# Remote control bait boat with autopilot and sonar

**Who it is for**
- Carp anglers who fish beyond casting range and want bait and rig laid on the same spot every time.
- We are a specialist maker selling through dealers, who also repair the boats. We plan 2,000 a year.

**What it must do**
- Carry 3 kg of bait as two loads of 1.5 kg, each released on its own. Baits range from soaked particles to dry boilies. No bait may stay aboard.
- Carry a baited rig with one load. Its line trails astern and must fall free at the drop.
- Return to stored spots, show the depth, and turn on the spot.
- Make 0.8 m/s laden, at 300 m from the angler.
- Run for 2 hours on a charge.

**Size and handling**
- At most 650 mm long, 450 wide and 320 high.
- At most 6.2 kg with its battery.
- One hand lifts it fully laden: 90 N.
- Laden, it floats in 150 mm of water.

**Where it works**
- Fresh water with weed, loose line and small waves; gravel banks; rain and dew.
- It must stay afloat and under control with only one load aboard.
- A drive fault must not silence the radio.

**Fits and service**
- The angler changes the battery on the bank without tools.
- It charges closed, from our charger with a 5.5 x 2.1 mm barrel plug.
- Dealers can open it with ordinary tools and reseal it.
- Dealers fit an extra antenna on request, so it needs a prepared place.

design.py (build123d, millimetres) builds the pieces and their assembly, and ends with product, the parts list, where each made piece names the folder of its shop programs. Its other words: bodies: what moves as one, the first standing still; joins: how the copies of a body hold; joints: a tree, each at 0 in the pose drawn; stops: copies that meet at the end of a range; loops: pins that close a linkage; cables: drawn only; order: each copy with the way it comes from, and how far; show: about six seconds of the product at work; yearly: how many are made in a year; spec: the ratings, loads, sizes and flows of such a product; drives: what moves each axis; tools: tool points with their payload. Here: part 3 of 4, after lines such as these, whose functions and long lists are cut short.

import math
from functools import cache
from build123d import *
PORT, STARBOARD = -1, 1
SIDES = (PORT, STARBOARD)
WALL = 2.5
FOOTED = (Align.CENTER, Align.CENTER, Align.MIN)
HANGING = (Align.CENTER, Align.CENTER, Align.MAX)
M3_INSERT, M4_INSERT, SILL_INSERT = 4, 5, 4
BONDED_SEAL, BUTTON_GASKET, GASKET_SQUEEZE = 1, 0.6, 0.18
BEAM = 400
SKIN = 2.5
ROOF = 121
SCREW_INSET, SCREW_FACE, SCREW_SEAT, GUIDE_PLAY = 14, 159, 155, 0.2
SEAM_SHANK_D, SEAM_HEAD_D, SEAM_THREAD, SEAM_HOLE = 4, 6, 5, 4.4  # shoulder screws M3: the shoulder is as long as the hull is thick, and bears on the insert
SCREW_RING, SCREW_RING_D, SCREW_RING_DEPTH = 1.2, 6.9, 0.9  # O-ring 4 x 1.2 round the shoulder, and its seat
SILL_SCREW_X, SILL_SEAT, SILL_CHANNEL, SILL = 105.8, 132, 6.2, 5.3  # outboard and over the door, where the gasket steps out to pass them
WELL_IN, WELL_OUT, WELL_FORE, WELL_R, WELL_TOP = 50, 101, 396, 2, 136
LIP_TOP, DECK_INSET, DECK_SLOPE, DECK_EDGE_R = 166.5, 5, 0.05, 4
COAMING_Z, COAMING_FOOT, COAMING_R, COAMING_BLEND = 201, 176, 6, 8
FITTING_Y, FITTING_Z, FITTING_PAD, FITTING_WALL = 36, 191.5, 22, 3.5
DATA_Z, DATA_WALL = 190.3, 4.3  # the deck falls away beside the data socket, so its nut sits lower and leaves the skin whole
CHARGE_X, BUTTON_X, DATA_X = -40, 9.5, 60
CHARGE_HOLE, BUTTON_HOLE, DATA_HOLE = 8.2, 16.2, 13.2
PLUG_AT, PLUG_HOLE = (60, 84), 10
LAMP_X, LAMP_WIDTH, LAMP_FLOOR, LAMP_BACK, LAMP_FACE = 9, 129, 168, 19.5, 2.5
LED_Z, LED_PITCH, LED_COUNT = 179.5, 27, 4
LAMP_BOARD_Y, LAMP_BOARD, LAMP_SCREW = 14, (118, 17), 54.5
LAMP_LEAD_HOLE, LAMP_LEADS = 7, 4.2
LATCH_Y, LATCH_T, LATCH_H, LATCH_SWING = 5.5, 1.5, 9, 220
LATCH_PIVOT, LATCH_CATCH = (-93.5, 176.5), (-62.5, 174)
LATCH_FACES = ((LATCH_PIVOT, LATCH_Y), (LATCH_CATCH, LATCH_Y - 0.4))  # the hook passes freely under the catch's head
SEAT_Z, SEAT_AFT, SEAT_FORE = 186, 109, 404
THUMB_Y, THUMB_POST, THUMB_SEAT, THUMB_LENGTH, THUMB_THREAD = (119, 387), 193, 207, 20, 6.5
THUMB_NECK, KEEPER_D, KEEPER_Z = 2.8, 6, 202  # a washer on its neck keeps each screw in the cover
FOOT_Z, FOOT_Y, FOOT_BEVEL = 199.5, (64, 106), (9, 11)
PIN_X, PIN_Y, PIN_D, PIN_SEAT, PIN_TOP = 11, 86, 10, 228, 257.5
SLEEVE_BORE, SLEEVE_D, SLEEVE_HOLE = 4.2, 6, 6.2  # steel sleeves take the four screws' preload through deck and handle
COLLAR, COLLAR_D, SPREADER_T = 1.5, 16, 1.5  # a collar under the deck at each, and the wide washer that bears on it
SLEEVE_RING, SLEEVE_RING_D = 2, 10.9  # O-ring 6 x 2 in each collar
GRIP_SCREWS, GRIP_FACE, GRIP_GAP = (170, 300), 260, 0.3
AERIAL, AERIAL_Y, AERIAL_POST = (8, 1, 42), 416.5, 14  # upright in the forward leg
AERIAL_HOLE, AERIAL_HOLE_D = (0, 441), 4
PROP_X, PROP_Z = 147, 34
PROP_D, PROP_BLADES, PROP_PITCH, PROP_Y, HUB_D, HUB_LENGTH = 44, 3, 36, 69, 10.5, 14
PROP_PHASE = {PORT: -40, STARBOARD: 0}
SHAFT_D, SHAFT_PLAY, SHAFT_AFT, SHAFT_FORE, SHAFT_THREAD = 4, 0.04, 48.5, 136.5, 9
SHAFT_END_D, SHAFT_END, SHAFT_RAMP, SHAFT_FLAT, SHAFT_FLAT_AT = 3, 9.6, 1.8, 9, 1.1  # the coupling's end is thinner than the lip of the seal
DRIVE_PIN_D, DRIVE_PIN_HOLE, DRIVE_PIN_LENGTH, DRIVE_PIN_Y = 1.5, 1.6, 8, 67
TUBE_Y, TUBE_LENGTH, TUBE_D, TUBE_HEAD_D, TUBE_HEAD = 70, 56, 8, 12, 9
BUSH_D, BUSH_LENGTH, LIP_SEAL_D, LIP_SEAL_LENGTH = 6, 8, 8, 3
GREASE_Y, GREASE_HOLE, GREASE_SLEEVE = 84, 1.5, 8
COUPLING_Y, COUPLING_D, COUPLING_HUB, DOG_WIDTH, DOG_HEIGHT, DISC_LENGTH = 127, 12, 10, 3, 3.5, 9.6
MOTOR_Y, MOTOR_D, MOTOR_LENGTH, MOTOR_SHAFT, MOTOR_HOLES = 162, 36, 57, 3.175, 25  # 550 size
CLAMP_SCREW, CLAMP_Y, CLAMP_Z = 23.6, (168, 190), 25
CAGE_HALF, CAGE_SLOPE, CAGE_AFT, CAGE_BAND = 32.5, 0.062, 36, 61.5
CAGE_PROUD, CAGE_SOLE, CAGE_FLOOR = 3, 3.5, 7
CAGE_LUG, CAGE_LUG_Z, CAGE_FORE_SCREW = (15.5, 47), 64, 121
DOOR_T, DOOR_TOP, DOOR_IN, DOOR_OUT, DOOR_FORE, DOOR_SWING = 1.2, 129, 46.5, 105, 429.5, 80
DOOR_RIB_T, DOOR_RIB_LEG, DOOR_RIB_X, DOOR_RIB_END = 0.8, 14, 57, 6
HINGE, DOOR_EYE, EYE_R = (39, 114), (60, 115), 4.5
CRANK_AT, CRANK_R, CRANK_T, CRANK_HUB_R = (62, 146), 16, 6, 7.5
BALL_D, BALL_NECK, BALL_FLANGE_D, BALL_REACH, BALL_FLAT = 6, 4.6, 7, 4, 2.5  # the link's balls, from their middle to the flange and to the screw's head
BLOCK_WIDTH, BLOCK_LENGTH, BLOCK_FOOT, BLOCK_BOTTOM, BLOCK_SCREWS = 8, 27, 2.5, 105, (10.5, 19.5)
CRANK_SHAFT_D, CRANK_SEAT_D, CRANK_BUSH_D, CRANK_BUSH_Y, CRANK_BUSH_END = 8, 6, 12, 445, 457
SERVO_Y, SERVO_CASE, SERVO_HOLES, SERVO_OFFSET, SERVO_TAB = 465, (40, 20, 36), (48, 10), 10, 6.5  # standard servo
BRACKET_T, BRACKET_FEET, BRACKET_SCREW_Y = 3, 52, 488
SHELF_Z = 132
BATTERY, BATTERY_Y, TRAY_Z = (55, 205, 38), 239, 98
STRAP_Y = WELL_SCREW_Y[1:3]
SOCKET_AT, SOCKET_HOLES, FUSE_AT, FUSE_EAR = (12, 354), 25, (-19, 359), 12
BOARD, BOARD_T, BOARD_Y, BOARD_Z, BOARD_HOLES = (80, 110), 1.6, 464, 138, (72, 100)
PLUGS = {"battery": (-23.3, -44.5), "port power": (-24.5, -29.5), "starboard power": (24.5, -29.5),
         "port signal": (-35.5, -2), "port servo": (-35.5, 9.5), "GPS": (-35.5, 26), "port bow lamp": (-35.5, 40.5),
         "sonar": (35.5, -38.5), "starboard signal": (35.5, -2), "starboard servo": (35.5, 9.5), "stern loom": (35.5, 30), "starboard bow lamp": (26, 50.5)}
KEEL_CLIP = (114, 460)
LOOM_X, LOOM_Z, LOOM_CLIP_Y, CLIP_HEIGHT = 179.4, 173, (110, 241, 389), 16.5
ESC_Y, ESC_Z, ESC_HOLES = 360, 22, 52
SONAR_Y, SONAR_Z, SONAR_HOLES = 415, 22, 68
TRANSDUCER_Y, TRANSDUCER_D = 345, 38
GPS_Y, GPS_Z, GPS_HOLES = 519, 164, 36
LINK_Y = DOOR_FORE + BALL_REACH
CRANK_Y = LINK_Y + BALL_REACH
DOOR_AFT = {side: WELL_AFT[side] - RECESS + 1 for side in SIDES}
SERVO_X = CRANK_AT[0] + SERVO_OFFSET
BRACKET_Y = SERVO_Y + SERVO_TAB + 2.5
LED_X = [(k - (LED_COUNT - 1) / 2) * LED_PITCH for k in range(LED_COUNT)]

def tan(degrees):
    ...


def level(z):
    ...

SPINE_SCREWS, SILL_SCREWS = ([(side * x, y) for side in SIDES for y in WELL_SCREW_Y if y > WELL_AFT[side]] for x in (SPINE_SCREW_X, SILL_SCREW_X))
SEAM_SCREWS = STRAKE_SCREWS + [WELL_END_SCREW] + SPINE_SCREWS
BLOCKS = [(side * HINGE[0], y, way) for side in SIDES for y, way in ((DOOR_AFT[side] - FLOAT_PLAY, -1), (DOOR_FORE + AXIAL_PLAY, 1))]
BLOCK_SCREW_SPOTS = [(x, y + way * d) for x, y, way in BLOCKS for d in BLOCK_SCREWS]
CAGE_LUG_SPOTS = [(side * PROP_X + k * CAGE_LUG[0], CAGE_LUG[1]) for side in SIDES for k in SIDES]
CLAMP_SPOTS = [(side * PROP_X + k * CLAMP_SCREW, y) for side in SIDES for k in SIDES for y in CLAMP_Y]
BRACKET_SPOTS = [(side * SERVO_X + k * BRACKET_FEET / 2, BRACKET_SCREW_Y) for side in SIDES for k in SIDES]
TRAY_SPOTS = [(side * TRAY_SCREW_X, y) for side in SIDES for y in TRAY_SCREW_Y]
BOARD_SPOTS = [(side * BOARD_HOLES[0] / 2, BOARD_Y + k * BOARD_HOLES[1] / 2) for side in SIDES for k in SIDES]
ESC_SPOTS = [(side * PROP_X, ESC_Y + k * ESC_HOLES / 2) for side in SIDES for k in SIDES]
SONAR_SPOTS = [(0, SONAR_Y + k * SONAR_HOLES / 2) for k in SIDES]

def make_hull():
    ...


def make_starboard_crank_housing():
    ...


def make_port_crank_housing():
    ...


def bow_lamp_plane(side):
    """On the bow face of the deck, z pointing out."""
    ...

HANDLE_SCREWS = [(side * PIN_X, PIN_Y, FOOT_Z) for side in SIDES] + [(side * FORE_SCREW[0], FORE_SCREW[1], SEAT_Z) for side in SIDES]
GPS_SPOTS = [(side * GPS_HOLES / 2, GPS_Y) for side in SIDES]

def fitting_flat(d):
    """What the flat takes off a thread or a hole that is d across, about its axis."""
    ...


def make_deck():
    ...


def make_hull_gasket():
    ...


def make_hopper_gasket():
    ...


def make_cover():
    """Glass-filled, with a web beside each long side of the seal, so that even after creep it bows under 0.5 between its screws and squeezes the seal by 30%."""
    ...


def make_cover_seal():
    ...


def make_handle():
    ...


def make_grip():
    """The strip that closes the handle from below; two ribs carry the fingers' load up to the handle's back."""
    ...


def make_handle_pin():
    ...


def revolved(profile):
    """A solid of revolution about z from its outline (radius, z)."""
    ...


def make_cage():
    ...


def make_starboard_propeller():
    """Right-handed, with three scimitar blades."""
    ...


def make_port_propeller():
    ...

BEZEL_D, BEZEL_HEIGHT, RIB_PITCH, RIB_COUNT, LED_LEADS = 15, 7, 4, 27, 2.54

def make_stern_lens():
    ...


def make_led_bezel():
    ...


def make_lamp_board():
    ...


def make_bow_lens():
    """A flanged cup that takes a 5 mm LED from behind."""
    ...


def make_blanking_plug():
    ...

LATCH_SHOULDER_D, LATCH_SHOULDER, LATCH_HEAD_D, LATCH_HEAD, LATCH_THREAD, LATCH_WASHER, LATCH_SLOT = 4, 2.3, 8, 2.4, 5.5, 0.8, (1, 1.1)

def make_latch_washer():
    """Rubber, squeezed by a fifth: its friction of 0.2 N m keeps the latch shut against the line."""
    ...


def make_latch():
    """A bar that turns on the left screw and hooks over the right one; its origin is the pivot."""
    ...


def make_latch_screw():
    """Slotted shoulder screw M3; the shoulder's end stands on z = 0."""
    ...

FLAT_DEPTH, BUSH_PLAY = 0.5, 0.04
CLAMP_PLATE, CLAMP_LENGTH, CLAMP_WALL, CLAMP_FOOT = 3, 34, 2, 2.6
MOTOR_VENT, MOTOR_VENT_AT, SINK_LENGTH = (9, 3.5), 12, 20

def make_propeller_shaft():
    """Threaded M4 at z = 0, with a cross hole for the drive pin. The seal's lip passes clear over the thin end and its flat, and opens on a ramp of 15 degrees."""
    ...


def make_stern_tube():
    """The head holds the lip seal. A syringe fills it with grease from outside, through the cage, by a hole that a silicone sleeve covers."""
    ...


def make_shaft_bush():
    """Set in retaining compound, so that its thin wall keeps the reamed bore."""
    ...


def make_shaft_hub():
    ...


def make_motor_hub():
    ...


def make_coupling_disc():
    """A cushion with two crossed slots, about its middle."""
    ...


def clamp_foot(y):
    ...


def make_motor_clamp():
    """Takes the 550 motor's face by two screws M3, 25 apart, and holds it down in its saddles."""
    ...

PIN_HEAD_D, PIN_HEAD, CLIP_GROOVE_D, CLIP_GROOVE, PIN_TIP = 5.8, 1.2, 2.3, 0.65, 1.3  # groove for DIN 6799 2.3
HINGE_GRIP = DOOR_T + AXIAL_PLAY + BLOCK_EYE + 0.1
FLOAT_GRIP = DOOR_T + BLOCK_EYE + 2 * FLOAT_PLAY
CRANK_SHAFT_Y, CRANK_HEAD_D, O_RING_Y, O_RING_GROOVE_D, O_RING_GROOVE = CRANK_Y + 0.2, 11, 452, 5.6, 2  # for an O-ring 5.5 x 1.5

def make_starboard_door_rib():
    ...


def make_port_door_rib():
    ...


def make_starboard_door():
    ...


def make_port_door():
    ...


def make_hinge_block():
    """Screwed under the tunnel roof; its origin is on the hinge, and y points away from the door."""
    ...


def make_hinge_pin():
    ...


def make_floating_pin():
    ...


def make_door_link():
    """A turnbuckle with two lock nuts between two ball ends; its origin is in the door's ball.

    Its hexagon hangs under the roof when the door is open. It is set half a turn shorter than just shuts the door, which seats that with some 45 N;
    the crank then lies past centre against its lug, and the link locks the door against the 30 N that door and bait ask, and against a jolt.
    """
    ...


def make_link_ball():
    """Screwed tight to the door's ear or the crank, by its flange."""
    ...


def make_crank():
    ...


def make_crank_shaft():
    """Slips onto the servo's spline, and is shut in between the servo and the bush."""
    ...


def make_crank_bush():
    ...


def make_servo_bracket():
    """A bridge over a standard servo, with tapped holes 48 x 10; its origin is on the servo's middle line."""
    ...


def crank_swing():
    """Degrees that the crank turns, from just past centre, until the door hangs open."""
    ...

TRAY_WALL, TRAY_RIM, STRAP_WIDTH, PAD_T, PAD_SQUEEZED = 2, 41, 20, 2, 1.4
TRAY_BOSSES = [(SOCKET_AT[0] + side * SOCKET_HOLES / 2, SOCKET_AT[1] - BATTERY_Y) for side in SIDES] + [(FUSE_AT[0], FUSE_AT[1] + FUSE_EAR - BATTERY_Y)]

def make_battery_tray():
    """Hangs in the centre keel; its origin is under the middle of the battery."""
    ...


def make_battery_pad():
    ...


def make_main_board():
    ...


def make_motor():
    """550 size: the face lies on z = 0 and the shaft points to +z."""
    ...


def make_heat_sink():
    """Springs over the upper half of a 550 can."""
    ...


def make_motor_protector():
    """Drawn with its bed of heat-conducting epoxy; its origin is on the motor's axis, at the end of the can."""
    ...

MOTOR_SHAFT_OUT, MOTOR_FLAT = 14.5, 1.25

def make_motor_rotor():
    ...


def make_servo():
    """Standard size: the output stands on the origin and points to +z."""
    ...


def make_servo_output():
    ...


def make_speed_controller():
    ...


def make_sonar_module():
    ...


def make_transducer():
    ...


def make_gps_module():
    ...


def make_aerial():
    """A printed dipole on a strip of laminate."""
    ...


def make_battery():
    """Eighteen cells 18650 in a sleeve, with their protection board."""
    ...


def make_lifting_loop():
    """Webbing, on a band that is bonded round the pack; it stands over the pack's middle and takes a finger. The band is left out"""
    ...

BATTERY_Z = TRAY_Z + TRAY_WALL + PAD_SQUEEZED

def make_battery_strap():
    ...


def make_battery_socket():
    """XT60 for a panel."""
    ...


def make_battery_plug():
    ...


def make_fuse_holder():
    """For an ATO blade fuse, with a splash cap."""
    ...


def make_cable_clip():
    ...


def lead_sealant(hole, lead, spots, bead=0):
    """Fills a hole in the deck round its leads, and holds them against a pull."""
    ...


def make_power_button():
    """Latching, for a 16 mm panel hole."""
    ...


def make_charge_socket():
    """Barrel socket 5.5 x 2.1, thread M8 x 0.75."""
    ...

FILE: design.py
def make_charge_flap():
    """A rubber washer, a loop, and a lid with a tab."""
    with BuildPart() as flap:
        add(ring(8, 17, -GASKET_SQUEEZE, 1))
        add(revolved([(5, 1.2), (7, 1.2), (7, 4.2), (0, 4.2), (0, 3), (5, 3)]))
        with BuildSketch(Plane.XZ):
            with Locations((9, 3.4)):
                Circle(3.4)
                Circle(2.6, mode=Mode.SUBTRACT)
            with Locations((6, 2.2)):
                Rectangle(2.4, 2.2, mode=Mode.SUBTRACT)
            with Locations((-8.5, 3.8)):
                Rectangle(5, 0.8)
        extrude(amount=2, both=True)
    return flap.part


def make_data_socket():
    """Sealed circular socket for a 13 mm panel hole."""
    with BuildPart() as socket:
        add(revolved([(0, 8), (6, 8), (6, 4.8), (7.8, 4.8), (7.8, 1), (6.5, 1), (6.5, -9), (5, -9), (5, -13), (0, -13)]))
        add(Pos(Z=0.5) * fitting_flat(DATA_HOLE - 0.2), mode=Mode.SUBTRACT)
        with Locations((7, 0, 4.4)):
            Box(9, 3.5, 0.8, align=(Align.MIN, Align.CENTER, Align.CENTER))
        with Locations((16, 0, 4)):
            Box(0.8, 3.5, 4, align=(Align.MAX, Align.CENTER, Align.MIN))
        # the tether runs on behind the cap, to a ring under its button
        with BuildLine() as tether:
            Spline((15.6, 1.2, 7), (13, 9, 9), (3, 12, 12), (-4.5, 8, 12.6), (-2.8, 1.4, 11.2))
        with BuildSketch(Plane(tether.line @ 0, z_dir=tether.line % 0)):
            Circle(0.3)
        sweep()
        add(ring(4.1, 7.4, 10.85, 11.55))
    return socket.part


def make_data_gasket():
    return ring(13, 16.4, -GASKET_SQUEEZE, 1)


def make_data_cap():
    with BuildPart() as cap:
        add(revolved([(6, 4.9), (7.9, 4.9), (7.9, 10), (7, 10.8), (2, 10.8), (2, 11.6), (2.8, 11.6), (2.8, 12.6), (0, 12.6), (0, 8), (6, 8)]))
        with BuildSketch(level(5.4)):
            with PolarLocations(7.9, 8, 22.5):
                Rectangle(1.6, 3.4)
        extrude(amount=4.2)
    return cap.part


# ---------------------------------------------------------------- standard parts

def pan_screw(d, length, head_d, head, point=0):
    """Cross-recessed; the head bears on z = 0."""
    tip = [(0.1 * d, -length), (d / 2, point - length)] if point else [(0.38 * d, -length), (d / 2, 0.12 * d - length)]
    with BuildPart() as screw:
        add(revolved([(0, -length), *tip, (d / 2, 0), (head_d / 2, 0), (head_d / 2, 0.45 * head), (0.3 * head_d, head), (0, head)]))
        with Locations((0, 0, head)), PolarLocations(0, 2, angular_range=180):
            Box(0.5 * head_d, 0.12 * head_d, 0.55 * head, align=HANGING, mode=Mode.SUBTRACT)
    return screw.part


def make_seam_screw():
    """Tightened to 0.4 N m, which its shoulder passes straight to the insert; the head only holds the hull against gasket and O-ring."""
    shoulder = SCREW_FACE - SCREW_SEAT
    with BuildPart() as screw:
        add(pan_screw(3, shoulder + SEAM_THREAD, SEAM_HEAD_D, 2.4))
        Cylinder(SEAM_SHANK_D / 2, shoulder, align=HANGING)
    return screw.part


def ring(bore, outside, z0, z1):
    return revolved([(bore / 2, z0), (outside / 2, z0), (outside / 2, z1), (bore / 2, z1)])


def hex_nut(d, flats, height):
    with BuildPart() as nut:
        with BuildSketch():
            RegularPolygon(flats / 2, 6, major_radius=False)
            Circle(d / 2, mode=Mode.SUBTRACT)
        extrude(amount=height)
    return nut.part


def lock_nut(d, flats, hexagon, height):
    collar = flats / 2 - 0.2
    with BuildPart() as nut:
        add(hex_nut(d, flats, hexagon))
        add(revolved([(d / 2, hexagon), (collar, hexagon), (collar, height - 0.6), (collar - 0.5, height), (d / 2, height)]))
    return nut.part


def make_link_screw():
    """Socket cap screw M3 x 12; the head bears on z = 0."""
    with BuildPart() as screw:
        add(revolved([(0, -12), (1.15, -12), (1.5, -11.64), (1.5, 0), (2.75, 0), (2.75, 2.7), (2.5, 3), (0, 3)]))
        with BuildSketch(level(3)):
            RegularPolygon(1.25, 6, major_radius=False)
        extrude(amount=-1.65, mode=Mode.SUBTRACT)
    return screw.part


def make_set_screw():
    with BuildPart() as screw:
        add(revolved([(0, -4), (1.15, -4), (1.5, -3.64), (1.5, 0), (0, 0)]))
        with BuildSketch():
            RegularPolygon(0.75, 6, major_radius=False)
        extrude(amount=-1.56, mode=Mode.SUBTRACT)
    return screw.part

def make_e_clip():
    with BuildPart() as clip:
        with BuildSketch():
            Circle(3)
            Circle(CLIP_GROOVE_D / 2, mode=Mode.SUBTRACT)
            with Locations((2, 0)):
                Rectangle(4, 1.94, mode=Mode.SUBTRACT)
        extrude(amount=0.6)
    return clip.part


def o_ring(bore, cord):
    with BuildPart() as seal:
        Torus((bore + cord) / 2, cord / 2)
    return seal.part


def make_lip_seal():
    return revolved([(1.85, 0.3), (2.3, 0), (2.7, 0), (2.7, 1.9), (3.3, 1.9), (3.3, 0), (LIP_SEAL_D / 2 + 0.1, 0), (LIP_SEAL_D / 2 + 0.1, LIP_SEAL_LENGTH), (2.2, LIP_SEAL_LENGTH), (2.2, 1.2), (1.85, 0.7)])


def make_drive_pin():
    with BuildPart() as pin:
        Cylinder(DRIVE_PIN_D / 2, DRIVE_PIN_LENGTH, align=FOOTED)
        chamfer(pin.edges().filter_by(GeomType.CIRCLE), 0.15)
    return pin.part


def make_led():
    with BuildPart() as led:
        add(revolved([(0, 0), (2.9, 0), (2.9, 1), (2.5, 1), (2.5, 8.6, 2.45), (0, 8.6)]))
        with GridLocations(LED_LEADS, 0, 2, 1):
            Box(0.5, 0.5, 3.5, align=HANGING)
    return led.part


def make_thumbscrew():
    """Captive: threaded M4 at the tip of a thin neck."""
    tip, neck = -THUMB_LENGTH, THUMB_NECK / 2
    return revolved([(0, tip), (1.5, tip), (2, tip + 0.5), (2, tip + THUMB_THREAD), (neck, tip + THUMB_THREAD), (neck, 0), (8, 0), (8, 3), (7.5, 3.5), (0, 3.5)])


# ---------------------------------------------------------------- assembly

AFT, FORWARD, DOWN = Rot(X=90), Rot(X=90) * Rot(Y=180), Rot(X=180)
SIDE_NAME = {PORT: "port", STARBOARD: "starboard"}


def on_shaft(side, y, way, turn=0):
    return Pos(side * PROP_X, y, PROP_Z) * AFT * Rot(Z=PROP_PHASE[side] + turn) * AFT.inverse() * way


def on_keel(side, y, way, x=0):
    return Pos(side * PROP_X + x, y, PROP_Z) * way


def at(side, spot, y, way):
    return Pos(side * spot[0], y, spot[1]) * way


def on_servo(side, y):
    return at(side, CRANK_AT, y, AFT) * Rot(Z=90 - 90 * side)


def on_lamp(x=0, z=0):
    return Pos(LAMP_X + x, LAMP_BOARD_Y - z, LED_Z) * AFT


def on_deck_side(y):
    """Inside the deck's starboard wall, z pointing inboard."""
    x = BEAM / 2 - DECK_INSET - WALL - (LOOM_Z - LIP_TOP) * DECK_SLOPE
    return Pos(x, y, LOOM_Z) * Rot(Y=-90 - math.degrees(math.atan(DECK_SLOPE)))


def under_door(side):
    return Pos(side * DOOR_RIB_X, DOOR_AFT[side] + DOOR_RIB_END, DOOR_TOP - DOOR_T - (DOOR_RIB_LEG + DOOR_RIB_T) / math.sqrt(2)) * Rot(Y=-45)


CRANK_TIP = (CRANK_AT[0], CRANK_AT[1] + CRANK_R)
LINK_LEAN = math.degrees(math.atan2(CRANK_TIP[0] - DOOR_EYE[0], CRANK_TIP[1] - DOOR_EYE[1]))
MOTOR_HUB_Y = COUPLING_Y + 2 * COUPLING_HUB + DISC_LENGTH + 0.4
FLOATING_PINS = [at(side, HINGE, DOOR_AFT[side] + DOOR_T, AFT) for side in SIDES]
HINGE_PINS = [at(side, HINGE, DOOR_FORE - DOOR_T, FORWARD) for side in SIDES]
LINK_BALLS = [at(side, spot, LINK_Y, way) for side in SIDES for spot, way in ((DOOR_EYE, FORWARD), (CRANK_TIP, AFT))]
COLLARS = [Pos(x, y, z - WALL - COLLAR) for x, y, z in HANDLE_SCREWS]
SLEEVE_LENGTHS = (PIN_SEAT - FOOT_Z + WALL + COLLAR, WALL + COLLAR)  # up to the handle's pins, and to its inserts

if __name__ == "__main__":
    cage, block, bracket, clamp = make_cage(), make_hinge_block(), make_servo_bracket(), make_motor_clamp()
    shaft, tube, bush, lip_seal, drive_pin = make_propeller_shaft(), make_stern_tube(), make_shaft_bush(), make_lip_seal(), make_drive_pin()
    shaft_hub, motor_hub, disc, motor, rotor = make_shaft_hub(), make_motor_hub(), make_coupling_disc(), make_motor(), make_motor_rotor()
    crank, crank_shaft, crank_bush = make_crank(), make_crank_shaft(), make_crank_bush()
    door_link, link_ball, link_screw, link_nut = make_door_link(), make_link_ball(), make_link_screw(), lock_nut(3, 5.5, 2.4, 4)
    servo, servo_output, controller = make_servo(), make_servo_output(), make_speed_controller()
    hinge_pin, floating_pin, handle_pin, latch_screw = make_hinge_pin(), make_floating_pin(), make_handle_pin(), make_latch_screw()
    led, bezel, bow_lens, cable_clip = make_led(), make_led_bezel(), make_bow_lens(), make_cable_clip()
    propeller_nut, set_screw, e_clip, shaft_ring, screw_ring = lock_nut(4, 7, 3.2, 5), make_set_screw(), make_e_clip(), o_ring(5.5, 1.5), o_ring(SEAM_SHANK_D, SCREW_RING)
    m3x6, m3x8, m4x14, m4x45 = pan_screw(3, 6, 5.6, 2.4), pan_screw(3, 8, 5.6, 2.4), pan_screw(4, 14, 8, 3.1), pan_screw(4, 45, 8, 3.1)
    tapping, small_tapping = pan_screw(2.9, 9.5, 5.5, 2.4, 2.3), pan_screw(2.2, 6.5, 4.2, 1.8, 1.8)
    m3_insert, m4_insert, bonded_seal = ring(3, M3_INSERT, -6, 0), ring(4, M4_INSERT, -8, 0), ring(4.1, 7.2, 0, BONDED_SEAL)
    thrust_washer, reverse_washer, heat_sink = ring(4.3, 9, 0, 0.8), ring(3.7, TUBE_HEAD_D, 0, 0.8), make_heat_sink()
    sill_insert, thumbscrew, keeper, strap = ring(3, M3_INSERT, -SILL_INSERT, 0), make_thumbscrew(), ring(THUMB_NECK - 0.1, KEEPER_D, -0.5, 0), make_battery_strap()
    long_sleeve, short_sleeve = (ring(SLEEVE_BORE, SLEEVE_D, 0, length) for length in SLEEVE_LENGTHS)
    seam_screw, sleeve_ring, spreader, protector = make_seam_screw(), o_ring(SLEEVE_D, SLEEVE_RING), ring(4.3, COLLAR_D, -SPREADER_T, 0), make_motor_protector()
    grease_sleeve = ring(TUBE_D - 0.2, TUBE_D + 2, -GREASE_SLEEVE / 2, GREASE_SLEEVE / 2)

    assembly = Compound(children=[
        Location() * make_hull(),  # Hull-1
        Location() * make_deck(),  # Deck-1
        Location() * make_hull_gasket(),  # Hull gasket-1
        Location() * make_hopper_gasket(),  # Hopper gasket-1
        *[Pos(x, y, SCREW_FACE) * DOWN * m3_insert for x, y in SEAM_SCREWS],  # Seam insert
        *[Pos(x, y, SCREW_FACE - SCREW_RING_DEPTH / 2) * screw_ring for x, y in SEAM_SCREWS],  # Screw seal
        *[Pos(x, y, SCREW_SEAT) * DOWN * seam_screw for x, y in SEAM_SCREWS],  # Seam screw
        *[Pos(x, y, WELL_TOP) * DOWN * sill_insert for x, y in SILL_SCREWS],  # Sill insert
        *[Pos(x, y, SILL_SEAT) * DOWN * m3x8 for x, y in SILL_SCREWS],  # Sill screw
        Location() * make_handle(),  # Handle-1
        Location() * make_grip(),  # Grip-1
        *[Pos(0, y, GRIP_FACE - 2) * DOWN * tapping for y in GRIP_SCREWS],  # Grip screw
        *[Pos(side * PIN_X, PIN_Y, PIN_SEAT) * handle_pin for side in SIDES],  # Handle pin
        *[place * long_sleeve for place in COLLARS[:2]],  # Long sleeve
        *[place * short_sleeve for place in COLLARS[2:]],  # Short sleeve
        *[place * Pos(Z=COLLAR / 2) * sleeve_ring for place in COLLARS],  # Sleeve seal
        *[place * spreader for place in COLLARS],  # Handle washer
        *[place * Pos(Z=-SPREADER_T) * DOWN * bonded_seal for place in COLLARS],  # Handle seal
        *[place * Pos(Z=-SPREADER_T - BONDED_SEAL) * DOWN * m4x45 for place in COLLARS[:2]],  # Handle bolt
        *[Pos(x, y, z) * DOWN * m4_insert for x, y, z in HANDLE_SCREWS[2:]],  # Handle insert
        *[place * Pos(Z=-SPREADER_T - BONDED_SEAL) * DOWN * m4x14 for place in COLLARS[2:]],  # Handle screw
        Pos(0, AERIAL_Y, SEAT_Z) * make_aerial(),  # Aerial-1
        Pos(*AERIAL_HOLE, SEAT_Z - WALL) * lead_sealant(AERIAL_HOLE_D, 1.3, [0], 12),  # Aerial sealant-1
        Location() * make_cover(),  # Battery cover-1
        Pos(Z=SEAT_Z) * make_cover_seal(),  # Cover seal-1
        *[Pos(0, y, THUMB_POST) * m4_insert for y in THUMB_Y],  # Cover insert
        *[Pos(0, y, THUMB_SEAT) * thumbscrew for y in THUMB_Y],  # Thumbscrew
        *[Pos(0, y, THUMB_SEAT - THUMB_LENGTH + THUMB_THREAD + 0.5) * keeper for y in THUMB_Y],  # Retaining washer
        on_lamp() * make_stern_lens(),  # Stern lens-1
        on_lamp(z=-BOARD_T) * make_lamp_board(),  # Lamp board-1
        Pos(LAMP_X, LAMP_BACK + 0.2, LED_Z) * FORWARD * lead_sealant(LAMP_LEAD_HOLE, 1.2, [side * LAMP_LEADS / 2 for side in SIDES]),  # Lamp sealant-1
        *[on_lamp(x) * led for x in LED_X],  # Stern LED
        *[on_lamp(x) * bezel for x in LED_X],  # LED bezel
        *[on_lamp(side * LAMP_SCREW, -BOARD_T) * DOWN * small_tapping for side in SIDES],  # Lamp screw
        *[bow_lamp_plane(side).location * Pos(Z=0.05) * bow_lens for side in SIDES],  # Bow lens
        *[bow_lamp_plane(side).location * Pos(Z=-7.15) * led for side in SIDES],  # Bow LED
        Pos(BUTTON_X, FITTING_Y, FITTING_Z + BUTTON_GASKET) * make_power_button(),  # Power button-1
        Pos(BUTTON_X, FITTING_Y, FITTING_Z) * ring(16, 18, -GASKET_SQUEEZE, BUTTON_GASKET),  # Button gasket-1
        Pos(BUTTON_X, FITTING_Y, FITTING_Z - FITTING_WALL - 3) * hex_nut(16, 19, 3),  # Button nut-1
        Pos(CHARGE_X, FITTING_Y, FITTING_Z) * make_charge_socket(),  # Charge socket-1
        Pos(CHARGE_X, FITTING_Y, FITTING_Z) * make_charge_flap(),  # Charge flap-1
        Pos(CHARGE_X, FITTING_Y, FITTING_Z - FITTING_WALL - 2.5) * hex_nut(8, 11, 2.5),  # Charge nut-1
        Pos(DATA_X, FITTING_Y, DATA_Z) * make_data_socket(),  # Data socket-1
        Pos(DATA_X, FITTING_Y, DATA_Z) * make_data_gasket(),  # Data gasket-1
        Pos(DATA_X, FITTING_Y, DATA_Z) * make_data_cap(),  # Data cap-1
        Pos(DATA_X, FITTING_Y, DATA_Z - DATA_WALL - 3) * hex_nut(13, 17, 3),  # Data nut-1
        Pos(*PLUG_AT, COAMING_Z) * make_blanking_plug(),  # Blanking plug-1
        Pos(0, GPS_Y, GPS_Z) * make_gps_module(),  # GPS module-1
        *[Pos(x, y, GPS_Z - BOARD_T) * DOWN * small_tapping for x, y in GPS_SPOTS],  # GPS screw
        at(1, LATCH_PIVOT, LATCH_Y - LATCH_WASHER + 0.02, AFT) * make_latch(),  # Latch-1
        at(1, LATCH_PIVOT, LATCH_Y, AFT) * make_latch_washer(),  # Latch washer-1
        *[at(1, spot, y, AFT) * m3_insert for spot, y in LATCH_FACES],  # Latch insert
        *[at(1, spot, y, AFT) * Rot(Z=turn) * latch_screw for (spot, y), turn in zip(LATCH_FACES, (-45, 0))],  # Latch screw
        *[Pos(X=side * PROP_X) * cage for side in SIDES],  # Weed cage
        *[Pos(x, y, CAGE_BAND) * DOWN * tapping for x, y in CAGE_LUG_SPOTS],  # Cage screw
        *[Pos(side * PROP_X, CAGE_FORE_SCREW, CAGE_SOLE + 1) * DOWN * tapping for side in SIDES],  # Cage screw
        on_shaft(PORT, PROP_Y, AFT) * make_port_propeller(),  # Port propeller-1
        on_shaft(STARBOARD, PROP_Y, AFT) * make_starboard_propeller(),  # Starboard propeller-1
        *[on_shaft(side, PROP_Y - HUB_LENGTH, AFT) * propeller_nut for side in SIDES],  # Propeller nut
        *[on_shaft(side, DRIVE_PIN_Y, AFT) * AFT * Pos(Z=-DRIVE_PIN_LENGTH / 2) * drive_pin for side in SIDES],  # Drive pin
        *[on_shaft(side, SHAFT_AFT, FORWARD) * shaft for side in SIDES],  # Propeller shaft
        *[on_shaft(side, PROP_Y, FORWARD) * thrust_washer for side in SIDES],  # Thrust washer
        *[on_shaft(side, COUPLING_Y, AFT) * reverse_washer for side in SIDES],  # Reverse washer
        *[on_keel(side, TUBE_Y, FORWARD) * tube for side in SIDES],  # Stern tube
        *[on_keel(side, GREASE_Y, FORWARD) * grease_sleeve for side in SIDES],  # Grease sleeve
        *[on_keel(side, y, way) * bush for side in SIDES for y, way in ((TUBE_Y, FORWARD), (TUBE_Y + TUBE_LENGTH - LIP_SEAL_LENGTH - 0.4, AFT))],  # Shaft bush
        *[on_keel(side, TUBE_Y + TUBE_LENGTH - LIP_SEAL_LENGTH - 0.2, FORWARD) * lip_seal for side in SIDES],  # Lip seal
        *[on_shaft(side, COUPLING_Y, FORWARD) * shaft_hub for side in SIDES],  # Shaft hub
        *[on_shaft(side, (COUPLING_Y + MOTOR_HUB_Y) / 2, FORWARD) * disc for side in SIDES],  # Coupling disc
        *[on_shaft(side, MOTOR_HUB_Y, AFT, 90) * motor_hub for side in SIDES],  # Motor hub
        *[on_shaft(side, y, AFT, turn) * Pos(Y=flat + 4) * Rot(X=-90) * set_screw for side in SIDES
          for y, turn, flat in ((COUPLING_Y + COUPLING_HUB / 2, 0, SHAFT_FLAT_AT), (MOTOR_HUB_Y - COUPLING_HUB / 2, 90, MOTOR_FLAT))],  # Hub set screw
        *[on_keel(side, MOTOR_Y, AFT) * motor for side in SIDES],  # Motor
        *[on_shaft(side, MOTOR_Y, AFT, 90) * rotor for side in SIDES],  # Motor rotor
        *[on_keel(side, MOTOR_Y + CLAMP_LENGTH + 1 + SINK_LENGTH, AFT) * heat_sink for side in SIDES],  # Heat sink
        *[on_keel(side, MOTOR_Y + MOTOR_LENGTH, AFT) * protector for side in SIDES],  # Motor protector
        *[Pos(side * PROP_X, MOTOR_Y, PROP_Z) * clamp for side in SIDES],  # Motor clamp
        *[on_keel(side, MOTOR_Y - CLAMP_PLATE, AFT, k * MOTOR_HOLES / 2) * m3x6 for side in SIDES for k in SIDES],  # Motor screw
        *[Pos(x, y, CLAMP_Z + clamp_foot(y - MOTOR_Y)) * tapping for x, y in CLAMP_SPOTS],  # Clamp screw
        at(PORT, HINGE, DOOR_FORE, Location()) * make_port_door(),  # Port door-1
        at(STARBOARD, HINGE, DOOR_FORE, Location()) * make_starboard_door(),  # Starboard door-1
        under_door(PORT) * make_port_door_rib(),  # Port door rib-1
        under_door(STARBOARD) * make_starboard_door_rib(),  # Starboard door rib-1
        *[Pos(x, y, HINGE[1]) * Rot(Z=90 - 90 * way) * block for x, y, way in BLOCKS],  # Hinge block
        *[Pos(x, y, ROOF - BLOCK_FOOT) * DOWN * tapping for x, y in BLOCK_SCREW_SPOTS],  # Block screw
        *[place * hinge_pin for place in HINGE_PINS],  # Hinge pin
        *[place * floating_pin for place in FLOATING_PINS],  # Floating pin
        *[place * Pos(Z=HINGE_GRIP + 0.02) * Rot(Z=90) * e_clip for place in HINGE_PINS],  # Hinge clip
        *[place * Pos(Z=FLOAT_GRIP + 0.02) * Rot(Z=90) * e_clip for place in FLOATING_PINS],  # Hinge clip
        *[at(side, DOOR_EYE, LINK_Y, FORWARD) * Rot(Z=side * LINK_LEAN) * door_link for side in SIDES],  # Door link
        *[place * link_ball for place in LINK_BALLS],  # Link ball
        *[place * Pos(Z=BALL_FLAT) * link_screw for place in LINK_BALLS],  # Link screw
        *[at(side, DOOR_EYE, DOOR_FORE - DOOR_T, AFT) * link_nut for side in SIDES],  # Link nut
        *[at(side, CRANK_AT, CRANK_Y, FORWARD) * crank for side in SIDES],  # Crank
        *[at(side, CRANK_AT, CRANK_Y + CRANK_T / 2, Pos(Z=FLAT_DEPTH - CRANK_SEAT_D / 2 - 4) * DOWN) * set_screw for side in SIDES],  # Crank set screw
        *[at(side, CRANK_AT, CRANK_SHAFT_Y, FORWARD) * crank_shaft for side in SIDES],  # Crank shaft
        *[at(side, CRANK_AT, O_RING_Y, FORWARD) * shaft_ring for side in SIDES],  # O-ring
        *[at(side, CRANK_AT, CRANK_BUSH_Y, FORWARD) * crank_bush for side in SIDES],  # Crank bush
        Location() * make_port_crank_housing(),  # Port crank housing-1
        Location() * make_starboard_crank_housing(),  # Starboard crank housing-1
        *[on_servo(side, SERVO_Y) * servo for side in SIDES],  # Servo
        *[on_servo(side, SERVO_Y) * Rot(Z=90 + 90 * side) * servo_output for side in SIDES],  # Servo output
        *[Pos(side * SERVO_X, BRACKET_Y, CRANK_AT[1]) * bracket for side in SIDES],  # Servo bracket
        *[Pos(side * SERVO_X + j * SERVO_HOLES[0] / 2, SERVO_Y + SERVO_TAB, CRANK_AT[1] + k * SERVO_HOLES[1] / 2) * AFT * m3x6 for side in SIDES for j in SIDES for k in SIDES],  # Servo screw
        *[Pos(x, y, SHELF_Z + BRACKET_T) * tapping for x, y in BRACKET_SPOTS],  # Bracket screw
        Pos(0, BATTERY_Y, TRAY_Z) * make_battery_tray(),  # Battery tray-1
        *[Pos(x, y, SHELF_Z + TRAY_WALL) * tapping for x, y in TRAY_SPOTS],  # Tray screw
        Pos(0, BATTERY_Y, TRAY_Z + TRAY_WALL) * make_battery_pad(),  # Battery pad-1
        Pos(0, BATTERY_Y, BATTERY_Z) * make_battery(),  # Battery-1
        Pos(0, BATTERY_Y, BATTERY_Z + BATTERY[2]) * make_lifting_loop(),  # Lifting loop-1
        *[Pos(0, y, TRAY_Z) * strap for y in STRAP_Y],  # Battery strap
        Pos(*SOCKET_AT, SHELF_Z + TRAY_WALL) * make_battery_socket(),  # Battery socket-1
        Pos(*SOCKET_AT, SHELF_Z + TRAY_WALL + 8) * make_battery_plug(),  # Battery plug-1
        Pos(*FUSE_AT, SHELF_Z + TRAY_WALL) * make_fuse_holder(),  # Fuse holder-1
        *[Pos(x, y + BATTERY_Y, SHELF_Z + TRAY_WALL + 2) * small_tapping for x, y in TRAY_BOSSES],  # Shelf screw
        *[Pos(side * KEEL_CLIP[0], KEEL_CLIP[1], ROOF + SKIN) * Rot(Z=90) * cable_clip for side in SIDES],  # Cable clip
        *[on_deck_side(y) * cable_clip for y in LOOM_CLIP_Y],  # Loom clip
        Pos(0, BOARD_Y, BOARD_Z) * make_main_board(),  # Main board-1
        *[Pos(x, y, BOARD_Z + BOARD_T) * tapping for x, y in BOARD_SPOTS],  # Board screw
        *[Pos(side * PROP_X, ESC_Y, ESC_Z) * controller for side in SIDES],  # Speed controller
        *[Pos(x, y, ESC_Z + 2.5) * tapping for x, y in ESC_SPOTS],  # Controller screw
        Pos(0, SONAR_Y, SONAR_Z) * make_sonar_module(),  # Sonar module-1
        *[Pos(x, y, SONAR_Z + 2.5) * tapping for x, y in SONAR_SPOTS],  # Sonar screw
        Pos(0, TRANSDUCER_Y, SKIN + 0.05) * make_transducer(),  # Sonar transducer-1
    ])


# ---------------------------------------------------------------- product

UP, BELOW, AHEAD, ASTERN = [0, 0, 1], [0, 0, -1], [0, 1, 0], [0, -1, 0]
BLACK, STEEL = "#1c1c1f plastic", "stainless steel"
CARBON = "#4b4c50 paint"


def made(material, finish, **more):
    return {"material": material, "finish": finish, **more}


def unit(name, grams, finish, material="plastic", **more):
    return {"bought": name, "grams": grams, "finish": finish, "material": material, **more}


def standard(name, finish=STEEL):
    return {"bought": name, "finish": finish, **({"material": "stainless steel 304"} if finish == STEEL else {})}


def thread(male, d, pitch, z0, z1, x=0):
    return {"male": male, "d": d, "pitch": pitch, "from": [x, 0, z0], "to": [x, 0, z1]}


def copies(name, *numbers):
    return [f"{name}-{n}" for n in numbers]


def every(name, count):
    return copies(name, *range(1, count + 1))


def put(names, way, travel):
    return {"put": [names] if isinstance(names, str) else names, "from": way, "travel": travel}


def lead_in(names, *path):
    return {"put": [names] if isinstance(names, str) else names, "path": list(path)}


def group(name, first, *steps):
    return {"group": name, "steps": [{"put": [first] if isinstance(first, str) else first}, *steps]}


MADE = {
    "Hull": made("ABS", BLACK), "Deck": made("ABS", CARBON), "Handle": made("ABS", CARBON), "Grip": made("ABS", BLACK), "Battery cover": made("PBT-GF30", CARBON),
    "Cover seal": made("foam", "black foam"), "Battery pad": made("foam", "black foam"),
    "Handle pin": made("stainless steel 303", STEEL), "Stern lens": made("PC", "clear"), "Bow lens": made("PC", "clear"),
    "LED bezel": made("ABS", BLACK), "Blanking plug": made("ABS", BLACK), "Lamp board": made("FR4", "#2c4a38 plastic"), "Main board": made("FR4", "green plastic"),
    "Latch": made("stainless steel 304", STEEL), "Latch screw": made("stainless steel 303", STEEL),
    "Weed cage": made("PA6-GF30", BLACK), "Port propeller": made("PA6-GF30", "#101012 plastic"), "Starboard propeller": made("PA6-GF30", "#101012 plastic"),
    "Propeller shaft": made("stainless steel 316", STEEL), "Stern tube": made("brass C360", "brass"), "Shaft bush": made("phosphor bronze", "bronze"),
    "Shaft hub": made("brass C360", "brass"), "Motor hub": made("brass C360", "brass"), "Coupling disc": made("TPU", "#c0281e plastic"), "Motor clamp": made("PA6-GF30", "grey plastic"),
    **{name: made("stainless steel 304", "black paint") for name in ("Port door", "Starboard door", "Port door rib", "Starboard door rib")},
    **{name: made("stainless steel 303", STEEL) for name in ("Hinge pin", "Floating pin")},
    "Hinge block": made("acetal (POM)", BLACK), "Port crank housing": made("ABS", BLACK), "Starboard crank housing": made("ABS", BLACK),
    "Crank": made("stainless steel 304", STEEL), "Crank shaft": made("stainless steel 303", STEEL), "Crank bush": made("brass C360", "brass"),
    "Servo bracket": made("aluminium 5052-H32", "aluminium"), "Battery tray": made("ABS", BLACK),
}
MOTOR_NAME = "brushed DC motor with its own fan, 550 size, 12 V 45 W, 6000 rpm"
SERVO_NAME = "waterproof metal-gear servo 6 V 2 Nm, 180 degrees, 300:1, potentiometer feedback"
BATTERY_NAME = "lithium-ion battery 3S6P 11.1 V 21 Ah with lifting loop, and a 45 A protection board that balances the cells and reads its own thermistor"
LINK_NAME = "turnbuckle link M3, right and left hand, with lock nuts and two PTFE-lined ball ends, 44 to 50 between centres, 600 N"
CHARGE_NAME = "sealed DC socket 5.5 x 2.1, 12 V 3 A, with rubber flap"
DATA_NAME = "sealed 4-pin circular socket SP13 with gasket and cap"
BUTTON_NAME = "latching push button switch 16 mm with gasket, IP67, 12 V 3 A"
TAPPING_SCREWS = ("Grip screw", "Cage screw", "Clamp screw", "Block screw", "Bracket screw", "Tray screw", "Board screw", "Controller screw", "Sonar screw")
BOUGHT = {
    "Motor": unit(MOTOR_NAME, 220, "zinc steel", "steel", threads=[thread(False, 3, 0.5, 0, -5, side * MOTOR_HOLES / 2) for side in SIDES]),
    "Motor rotor": unit(MOTOR_NAME, 4.5, "steel", "steel"),
    "Heat sink": unit("clip-on heat sink for 540 and 550 motors, 20 long", 9, "aluminium", "aluminium"),
    "Motor protector": unit("bimetal thermal cut-out for DC motors, normally closed, 16 V 20 A, opens at 75 C, resets at 55 C", 2, "zinc steel", "steel"),
    "Servo": unit(SERVO_NAME, 57, "black plastic"), "Servo output": unit(SERVO_NAME, 3, "brass", "brass"),
    "Speed controller": unit("waterproof reversing speed controller for brushed motors, 12 V 40 A", 45, "#b02a24 plastic"),
    "Battery": unit(BATTERY_NAME, 930, "#2458b8 plastic"), "Lifting loop": unit(BATTERY_NAME, 2, "#c0281e fabric", "fabric", flexible=True),
    "Battery strap": unit("hook-and-loop strap 20 x 250", 5, "black fabric", "fabric", flexible=True),
    "Battery socket": unit("XT60 panel socket, 30 A, 60 A peak", 6, "yellow plastic"), "Battery plug": unit("XT60 lead plug, 30 A, 60 A peak", 5, "yellow plastic"),
    "Fuse holder": unit("ATO blade fuse holder with fuse 40 A", 14, "black plastic"),
    "Door link": unit(LINK_NAME, 7, STEEL, "stainless steel 304"), "Link ball": unit(LINK_NAME, 0.9, STEEL, "stainless steel 304"),
    "Link screw": standard("ISO4762 M3x12"), "Link nut": standard("ISO10511 M3"),
    "Sonar module": unit("sonar module 125 kHz, 12 V 1 W, serial output", 55, "grey plastic"),
    "Sonar transducer": unit("in-hull sonar transducer 125 kHz with temperature sensor", 45, "black plastic"),
    "GPS module": unit("GPS receiver with compass, 3.3 V 0.2 W", 16, "#c9b58c plastic"),
    **{name: unit("self-adhesive cable clip", 0.5, "white plastic", "PA6") for name in ("Cable clip", "Loom clip")},
    "Aerial": unit("printed dipole aerial 2.4 GHz, 42 x 8, with coaxial lead", 2, "black plastic"),
    "Power button": unit(BUTTON_NAME, 14, STEEL, "stainless steel 304", threads=[thread(True, 16, 1, 0, -12)]),
    "Button gasket": unit(BUTTON_NAME, 0.1, "black rubber", "silicone"),
    "Button nut": unit("panel nut M16x1", 2, STEEL, "stainless steel 304", threads=[thread(False, 16, 1, 0, 3)]),
    "Charge socket": unit(CHARGE_NAME, 4, "black plastic", "brass", threads=[thread(True, 8, 0.75, 0, -10)]), "Charge flap": unit(CHARGE_NAME, 1, "black rubber", "rubber"),
    "Charge nut": unit("panel nut M8x0.75", 1, "nickel", "brass", threads=[thread(False, 8, 0.75, 0, 2.5)]),
    "Data socket": unit(DATA_NAME, 6, "black plastic", threads=[thread(True, 13, 1, 0, -9)]), "Data gasket": unit(DATA_NAME, 0.2, "#a8262a rubber", "silicone"),
    "Data cap": unit(DATA_NAME, 1.5, "#4a80e0 plastic"), "Data nut": unit("panel nut M13x1", 1, "black plastic", threads=[thread(False, 13, 1, 0, 3)]),
    "Stern LED": standard("LED 5", "clear"), "Bow LED": standard("LED 5", "clear"),
    "Lip seal": unit("radial shaft seal 4 x 8 x 3 NBR", 0.2, "black rubber", "rubber NBR"),

    **{name: {**standard(f"ORING {size}", "black rubber"), "material": "rubber NBR"} for name, size in (("O-ring", "5.5x1.5"), ("Screw seal", f"{SEAM_SHANK_D}x{SCREW_RING}"), ("Sleeve seal", f"{SLEEVE_D}x{SLEEVE_RING}"))},
    "Thumbscrew": unit(f"captive knurled thumbscrew M4x{THUMB_LENGTH}", 7, STEEL, "stainless steel 304", threads=[thread(True, 4, 0.7, THUMB_THREAD - THUMB_LENGTH, -THUMB_LENGTH)]),
    "Retaining washer": unit("polyamide retaining washer for captive screws M4", 0.02, "white plastic", "PA6", flexible=True),
    "Grease sleeve": unit("silicone tube 7 x 9.5, cut 8 long", 0.3, "black rubber", "silicone"),
    "Propeller nut": standard("ISO10511 M4"), "Drive pin": standard("ISO2338 1.5x8"), "Thrust washer": standard("NYLON M4", "black plastic"),
    **{name: unit("self-adhesive closed-cell EPDM sponge cord 3 x 4, cut to length and joined", grams, "black foam", "foam") for name, grams in (("Hull gasket", 9), ("Hopper gasket", 2))},
    "Reverse washer": unit("PTFE washer 3.7 x 12 x 0.8", 0.2, "white plastic", "PTFE"),
    "Handle seal": unit("bonded sealing washer M4, 4.1 x 7.2 x 1, with NBR lip", 0.2, STEEL, "stainless steel 304"),
    **{name: unit("polyurethane marine sealant", 0.1, "black rubber", "polyurethane rubber") for name in ("Aerial sealant", "Lamp sealant")},
    "Latch washer": unit("EPDM washer 4.1 x 9 x 1, 70 Shore A", 0.1, "black rubber", "rubber EPDM"),
    "Hinge clip": standard("DIN6799 2.3"), "Hub set screw": standard("ISO4026 M3x4"), "Crank set screw": standard("ISO4026 M3x4"),
    "Seam insert": standard("INSERT M3x6", "brass"), "Sill insert": standard("INSERT M3x4", "brass"), "Latch insert": standard("INSERT M3x6", "brass"),
    "Handle insert": standard("INSERT M4x8", "brass"), "Cover insert": standard("INSERT M4x8", "brass"),
    "Seam screw": unit(f"cross-recessed shoulder screw M3x{SEAM_THREAD}, shoulder {SEAM_SHANK_D} x {SCREW_FACE - SCREW_SEAT}, head {SEAM_HEAD_D}", 1.1, STEEL, "stainless steel 304",
                       threads=[thread(True, 3, 0.5, SCREW_SEAT - SCREW_FACE, SCREW_SEAT - SCREW_FACE - SEAM_THREAD)]),
    "Sill screw": standard("ISO7045 M3x8"), "Motor screw": standard("ISO7045 M3x6"), "Servo screw": standard("ISO7045 M3x6"),
    "Handle bolt": standard("ISO7045 M4x45"), "Handle screw": standard("ISO7045 M4x14"),
    **{name: unit(f"spacer sleeve {SLEEVE_BORE} x {SLEEVE_D} x {length:g}", grams, STEEL, "stainless steel 304") for name, length, grams in zip(("Long sleeve", "Short sleeve"), SLEEVE_LENGTHS, (3.7, 0.5))},
    "Handle washer": unit(f"large washer 4.3 x {COLLAR_D} x {SPREADER_T}", 2.2, STEEL, "stainless steel 304"),
    **{name: standard("TAPPING 2.9x9.5") for name in TAPPING_SCREWS},
    **{name: standard("TAPPING 2.2x6.5") for name in ("Lamp screw", "GPS screw", "Shelf screw")},
}

bodies, joins, joints, loops, drives, hull_steps, outside_steps = {"hull": ["Hull-1"], "latch": ["Latch-1"]}, [], [], [], [], [], []
for n, side in enumerate(SIDES, 1):
    name, title, pair = SIDE_NAME[side], SIDE_NAME[side].title(), (2 * n - 1, 2 * n)
    clips = copies("Hinge clip", n, n + 2)
    turned = [[round(-math.sin(math.radians(PROP_PHASE[side] + turn)), 4), 0, round(math.cos(math.radians(PROP_PHASE[side] + turn)), 4)] for turn in (0, 90)]
    bodies[f"{name} propeller"] = [f"{title} propeller-1", *copies("Hub set screw", *pair),
                                   *(f"{piece}-{n}" for piece in ("Propeller nut", "Drive pin", "Thrust washer", "Reverse washer", "Propeller shaft", "Shaft hub", "Coupling disc", "Motor hub", "Motor rotor"))]
    bodies[f"{name} crank"] = [f"Link ball-{pair[1]}", f"Link screw-{pair[1]}", *(f"{piece}-{n}" for piece in ("Crank", "Crank set screw", "Crank shaft", "O-ring", "Servo output"))]
    bodies[f"{name} link"] = [f"Door link-{n}"]
    bodies[f"{name} door"] = [f"{title} door-1", f"{title} door rib-1", f"Floating pin-{n}", f"Hinge pin-{n}", f"Link ball-{pair[0]}", f"Link screw-{pair[0]}", f"Link nut-{n}", *clips]
    joins += [[f"Stern tube-{n}", "Hull-1", "glue"], [f"Lip seal-{n}", f"Stern tube-{n}", "press"], [f"Grease sleeve-{n}", f"Stern tube-{n}", "press"],
              [f"Crank bush-{n}", f"{title} crank housing-1", "glue"], [f"{title} crank housing-1", "Hull-1", "glue"], [f"{title} door rib-1", f"{title} door-1", "weld"],
              [f"Heat sink-{n}", f"Motor-{n}", "clamp"], [f"Motor protector-{n}", f"Motor-{n}", "glue"], [f"Bow lens-{n}", "Deck-1", "glue"], [f"Bow LED-{n}", f"Bow lens-{n}", "glue"],
              *([f"Shaft bush-{k}", f"Stern tube-{n}", "glue"] for k in pair)]
    joints += [
        {"name": f"{name} propeller", "type": "hinge", "on": "hull", "moves": f"{name} propeller", "at": [side * PROP_X, PROP_Y, PROP_Z], "axis": [0, side, 0]},
        {"name": f"{name} crank", "type": "hinge", "on": "hull", "moves": f"{name} crank", "at": [side * CRANK_AT[0], CRANK_Y, CRANK_AT[1]], "axis": [0, side, 0], "range": [0, crank_swing()]},
        {"name": f"{name} link", "type": "hinge", "on": f"{name} crank", "moves": f"{name} link", "at": [side * CRANK_TIP[0], LINK_Y, CRANK_TIP[1]], "axis": [0, side, 0]},  # swings as its loop allows
        {"name": f"{name} door", "type": "hinge", "on": "hull", "moves": f"{name} door", "at": [side * HINGE[0], DOOR_FORE, HINGE[1]], "axis": [0, side, 0], "range": [-0.1, DOOR_SWING]},
    ]
    loops.append({"between": [f"{name} link", f"{name} door"], "at": [side * DOOR_EYE[0], LINK_Y, DOOR_EYE[1]], "axis": [0, 1, 0]})
    drives += [{"joint": f"{name} propeller", "by": [f"Motor-{n}", f"Motor rotor-{n}"], "rated": 0.055, "peak": 0.25, "speed": 36000, "brake": False},
               {"joint": f"{name} crank", "by": [f"Servo-{n}", f"Servo output-{n}"], "rated": 0.7, "peak": 2, "speed": 330, "brake": False}]
    four = range(4 * n - 3, 4 * n + 1)
    hull_steps += [
        # Neither thread nor flat meets the lip: the seal goes on last, greased, over the shaft's thin end and up its ramp.
        group(f"{name} stern gear", f"Stern tube-{n}", put(f"Shaft bush-{pair[0]}", ASTERN, 12), put(f"Shaft bush-{pair[1]}", AHEAD, 15), put(f"Propeller shaft-{n}", ASTERN, 75),
              put(f"Lip seal-{n}", AHEAD, 18), put(f"Reverse washer-{n}", AHEAD, 15), put(f"Shaft hub-{n}", AHEAD, 15), put(f"Hub set screw-{pair[0]}", turned[0], 10)),
        lead_in(f"@{name} stern gear", [0, 85, 0], [0, 0, 150]),
        lead_in(f"Coupling disc-{n}", [0, 8, 0], [0, 0, 150]),
        group(f"{name} motor", [f"Motor-{n}", f"Motor rotor-{n}"], put(f"Motor clamp-{n}", ASTERN, 55), put(copies("Motor screw", *pair), ASTERN, 12),
              put(f"Heat sink-{n}", AHEAD, 35), put(f"Motor protector-{n}", BELOW, 10), put(f"Motor hub-{n}", ASTERN, 15), put(f"Hub set screw-{pair[1]}", turned[1], 10)),
        lead_in(f"@{name} motor", [0, 5, 0], [0, 0, 170]),
        put(copies("Clamp screw", *four), UP, 170),
        put(f"Speed controller-{n}", UP, 160), put(copies("Controller screw", *pair), UP, 170),
        group(f"{name} crank housing", f"{title} crank housing-1", put(f"Crank bush-{n}", AHEAD, 10)), put(f"@{name} crank housing", UP, 45),
        group(f"{name} linkage", f"Crank-{n}", put([f"Door link-{n}", *copies("Link ball", *pair)], ASTERN, 10), put(f"Link screw-{pair[1]}", ASTERN, 16)),
        put(f"@{name} linkage", BELOW, 175),
        group(f"{name} crank shaft", f"Crank shaft-{n}", put(f"O-ring-{n}", ASTERN, 20)),
        lead_in(f"@{name} crank shaft", [0, 22, 0], [0, 0, 45]),
        put(f"Crank set screw-{n}", BELOW, 150),
        group(f"{name} servo", [f"Servo-{n}", f"Servo output-{n}"], put(f"Servo bracket-{n}", AHEAD, 35), put(copies("Servo screw", *four), ASTERN, 20)),
        lead_in(f"@{name} servo", [0, 6, 0], [0, 0, 45]),
        put(copies("Bracket screw", *pair), UP, 55),
        put(copies("Hinge block", *pair), BELOW, 125), put(copies("Block screw", *four), BELOW, 135),
    ]
    # The doors follow the deck, since they cover the sills' screws; in service these are reached with the doors open.
    outside_steps += [
        group(f"{name} door", f"{title} door-1", put(f"{title} door rib-1", BELOW, 25)), put(f"@{name} door", BELOW, 135),
        lead_in(f"Floating pin-{n}", [0, 12, 0], [0, 0, -125]), lead_in(f"Hinge pin-{n}", [0, -12, 0], [0, 0, -125]),
        put(clips, BELOW, 130), lead_in(f"Link screw-{pair[0]}", [0, 14, 0], [0, 0, -125]), lead_in(f"Link nut-{n}", [0, -4.5, 0], [0, 0, -125]),
        put(f"Grease sleeve-{n}", ASTERN, 85),  # once the tube is filled with waterproof grease
        put(f"Thrust washer-{n}", ASTERN, 75), lead_in(f"Drive pin-{n}", [10 * v for v in turned[0]], [0, -75, 0]),
        put(f"{title} propeller-1", ASTERN, 75), put(f"Propeller nut-{n}", ASTERN, 60),
    ]

joints.append({"name": "latch", "type": "hinge", "on": "hull", "moves": "latch", "at": [LATCH_PIVOT[0], LATCH_Y, LATCH_PIVOT[1]], "axis": ASTERN, "range": [0, LATCH_SWING],
               "holds_by": ["Latch washer-1", "Latch-1"]})
# The inserts are knurled, and melted into their bosses with a hot tip
# Where the thread is an insert in ABS, the lock is one that spares the plastic: cyanoacrylate at the sills and the handle, epoxy at the latch.
# The sill screws bear on plastic, outside the gasket, and take 0.15 N m; the handle's bear on their sleeves, and take 0.8 N m.
joins += ([[name, "Deck-1", "press"] for name in every("Seam insert", len(SEAM_SCREWS)) + every("Sill insert", len(SILL_SCREWS)) + every("Latch insert", 2) + every("Cover insert", 2)]
          + [[name, "Handle-1", "press"] for name in every("Handle insert", 2)] + [[f"Latch screw-{n}", f"Latch insert-{n}", "glue"] for n in (1, 2)]
          + [[name, "Lamp board-1", "solder"] for name in every("Stern LED", LED_COUNT)] + [[name, "Lamp board-1", "glue"] for name in every("LED bezel", LED_COUNT)]
          + [[name, "Deck-1", "glue"] for name in ("Stern lens-1", "Blanking plug-1", "Cover seal-1", "Lamp sealant-1", "Aerial-1", "Aerial sealant-1", *every("Loom clip", len(LOOM_CLIP_Y)))]
          + [[name, "Battery tray-1", "glue"] for name in ("Battery pad-1", *every("Battery strap", 2))]
          + [[name, "Hull-1", "glue"] for name in ("Hull gasket-1", "Hopper gasket-1", "Sonar transducer-1", *every("Cable clip", 2))]
          + [[name, "Battery-1", "tie"] for name in every("Battery strap", 2)] + [["Battery plug-1", "Battery socket-1", "press"], ["Lifting loop-1", "Battery-1", "glue"]]
          + [[f"Retaining washer-{n}", f"Thumbscrew-{n}", "press"] for n in (1, 2)])

order = [
    {"put": ["Hull-1"]}, put(["Sonar transducer-1", "Sonar module-1", *every("Cable clip", 2)], UP, 175), put(every("Sonar screw", 2), UP, 170), *hull_steps,
    # The straps are stuck under the tray on the bench; their ends stand open until the battery is in.
    group("tray", "Battery tray-1", put("Battery pad-1", UP, 40), put("Battery socket-1", UP, 20), put("Fuse holder-1", UP, 10),
          put(every("Shelf screw", 3), UP, 35), {"put": every("Battery strap", 2), "in_place": "wound"}),
    put("@tray", UP, 80), put(every("Tray screw", 4), UP, 55),
    put("Main board-1", UP, 45), put(every("Board screw", 4), UP, 55),
    put(["Hull gasket-1", "Hopper gasket-1", *every("Screw seal", len(SEAM_SCREWS))], UP, 45),
    group("stern lamp", "Lamp board-1", put(every("Stern LED", LED_COUNT), ASTERN, 10), put(every("LED bezel", LED_COUNT), ASTERN, 12), put("Stern lens-1", ASTERN, 20), put(every("Lamp screw", 2), AHEAD, 12)),
    group("handle", "Handle-1", put(every("Handle insert", 2), BELOW, 12), put("Grip-1", BELOW, 80), put(every("Grip screw", 2), BELOW, 85)),
    group("deck", "Deck-1", put(every("Seam insert", len(SEAM_SCREWS)) + every("Sill insert", len(SILL_SCREWS)), BELOW, 30), put(every("Cover insert", 2), UP, 20), put(every("Latch insert", 2), ASTERN, 15),
          put(["Power button-1", "Button gasket-1"], UP, 45), put("Blanking plug-1", UP, 15),
          put(["Charge socket-1", "Charge flap-1"], UP, 35),
          put(["Data socket-1", "Data gasket-1", "Data cap-1"], UP, 35), put(["Button nut-1", "Charge nut-1", "Data nut-1"], BELOW, 60),
          put("@stern lamp", UP, 40), {"put": ["Lamp sealant-1"], "in_place": "poured"}, lead_in(every("Loom clip", len(LOOM_CLIP_Y)), [-3, 0, 0], [0, 0, -45]),
          *(put(f"Bow lens-{n}", list(bow_lamp_plane(side).z_dir), 25) for n, side in enumerate(SIDES, 1)),
          *(lead_in(f"Bow LED-{n}", list(bow_lamp_plane(side).z_dir * -10), [0, 0, -45]) for n, side in enumerate(SIDES, 1)),
          put("GPS module-1", BELOW, 35), put(every("GPS screw", 2), BELOW, 35), put("Cover seal-1", UP, 25),
          put("Aerial-1", UP, 20), put("@handle", UP, 50), put(every("Handle pin", 2), UP, 60), put(every("Long sleeve", 2) + every("Short sleeve", 2), BELOW, 100),
          put(every("Sleeve seal", 4), BELOW, 70), put(every("Handle washer", 4), BELOW, 70), put(every("Handle seal", 4), BELOW, 70), put(every("Handle bolt", 2) + every("Handle screw", 2), BELOW, 110),
          {"put": ["Aerial sealant-1"], "in_place": "poured"}),
    put("@deck", UP, 50), put(every("Seam screw", len(SEAM_SCREWS)) + every("Sill screw", len(SILL_SCREWS)), BELOW, 165),
    *outside_steps, put(every("Weed cage", 2), BELOW, 70), put(every("Cage screw", 6), BELOW, 75),
    put("Latch washer-1", ASTERN, 10), put("Latch-1", ASTERN, 10), put(every("Latch screw", 2), ASTERN, 15),
    lead_in(["Battery-1", "Lifting loop-1"], [0, 0, 92], [80, 0, 0], [0, 0, 90]),
    lead_in("Battery plug-1", [0, 0, 66], [90, 0, 0], [0, 0, 80]),
    group("cover", "Battery cover-1", put(every("Thumbscrew", 2), UP, 25), put(every("Retaining washer", 2), BELOW, 15)),
    lead_in("@cover", [0, 0, 12], [-70, 0, 0], [0, 0, 100]),
]


def cable(d, finish, *corners):
    """A run through the hull from corner to corner, each rounded to three and a half diameters."""
    points = [Vector(corner) for corner in corners]
    ways = [(b - a).normalized() for a, b in zip(points, points[1:])]
    stations = [(points[0], ways[0])]
    for corner, before, after in zip(points[1:], ways, ways[1:]):
        lead = 3.5 * d * tan(before.get_angle(after) / 2)
        stations += [(corner - before * lead, before), (corner + after * lead, after)]
    return {"d": d, "finish": finish, "through": [["hull", [round(v, 1) for v in spot], [round(v, 3) for v in way]] for spot, way in stations + [(points[-1], ways[-1])]]}


def ribbon(d, finishes, spreads, corners):
    """Cores side by side; spreads lead from the middle to the first core, one for each corner."""
    last = len(finishes) - 1
    return [cable(d, finish, *(Vector(corner) + Vector(spread) * (1 - 2 * k / last) for corner, spread in zip(corners, spreads))) for k, finish in enumerate(finishes)]


def twin(d, start, end, *corners):
    """A red and a black lead; start and end lead from the middle to the red one's terminals."""
    return ribbon(d, (RED_LEAD, BLACK_LEAD), [start] * 2 + [(d * 0.55, 0, 0)] * (len(corners) - 4) + [end] * 2, corners)


def plug(name, z, x=0):
    """Out of a socket of the main board, straight up to z."""
    spot = (PLUGS[name][0] + x, BOARD_Y + PLUGS[name][1])
    return [(*spot, BOARD_Z + BOARD_T), (*spot, z)]
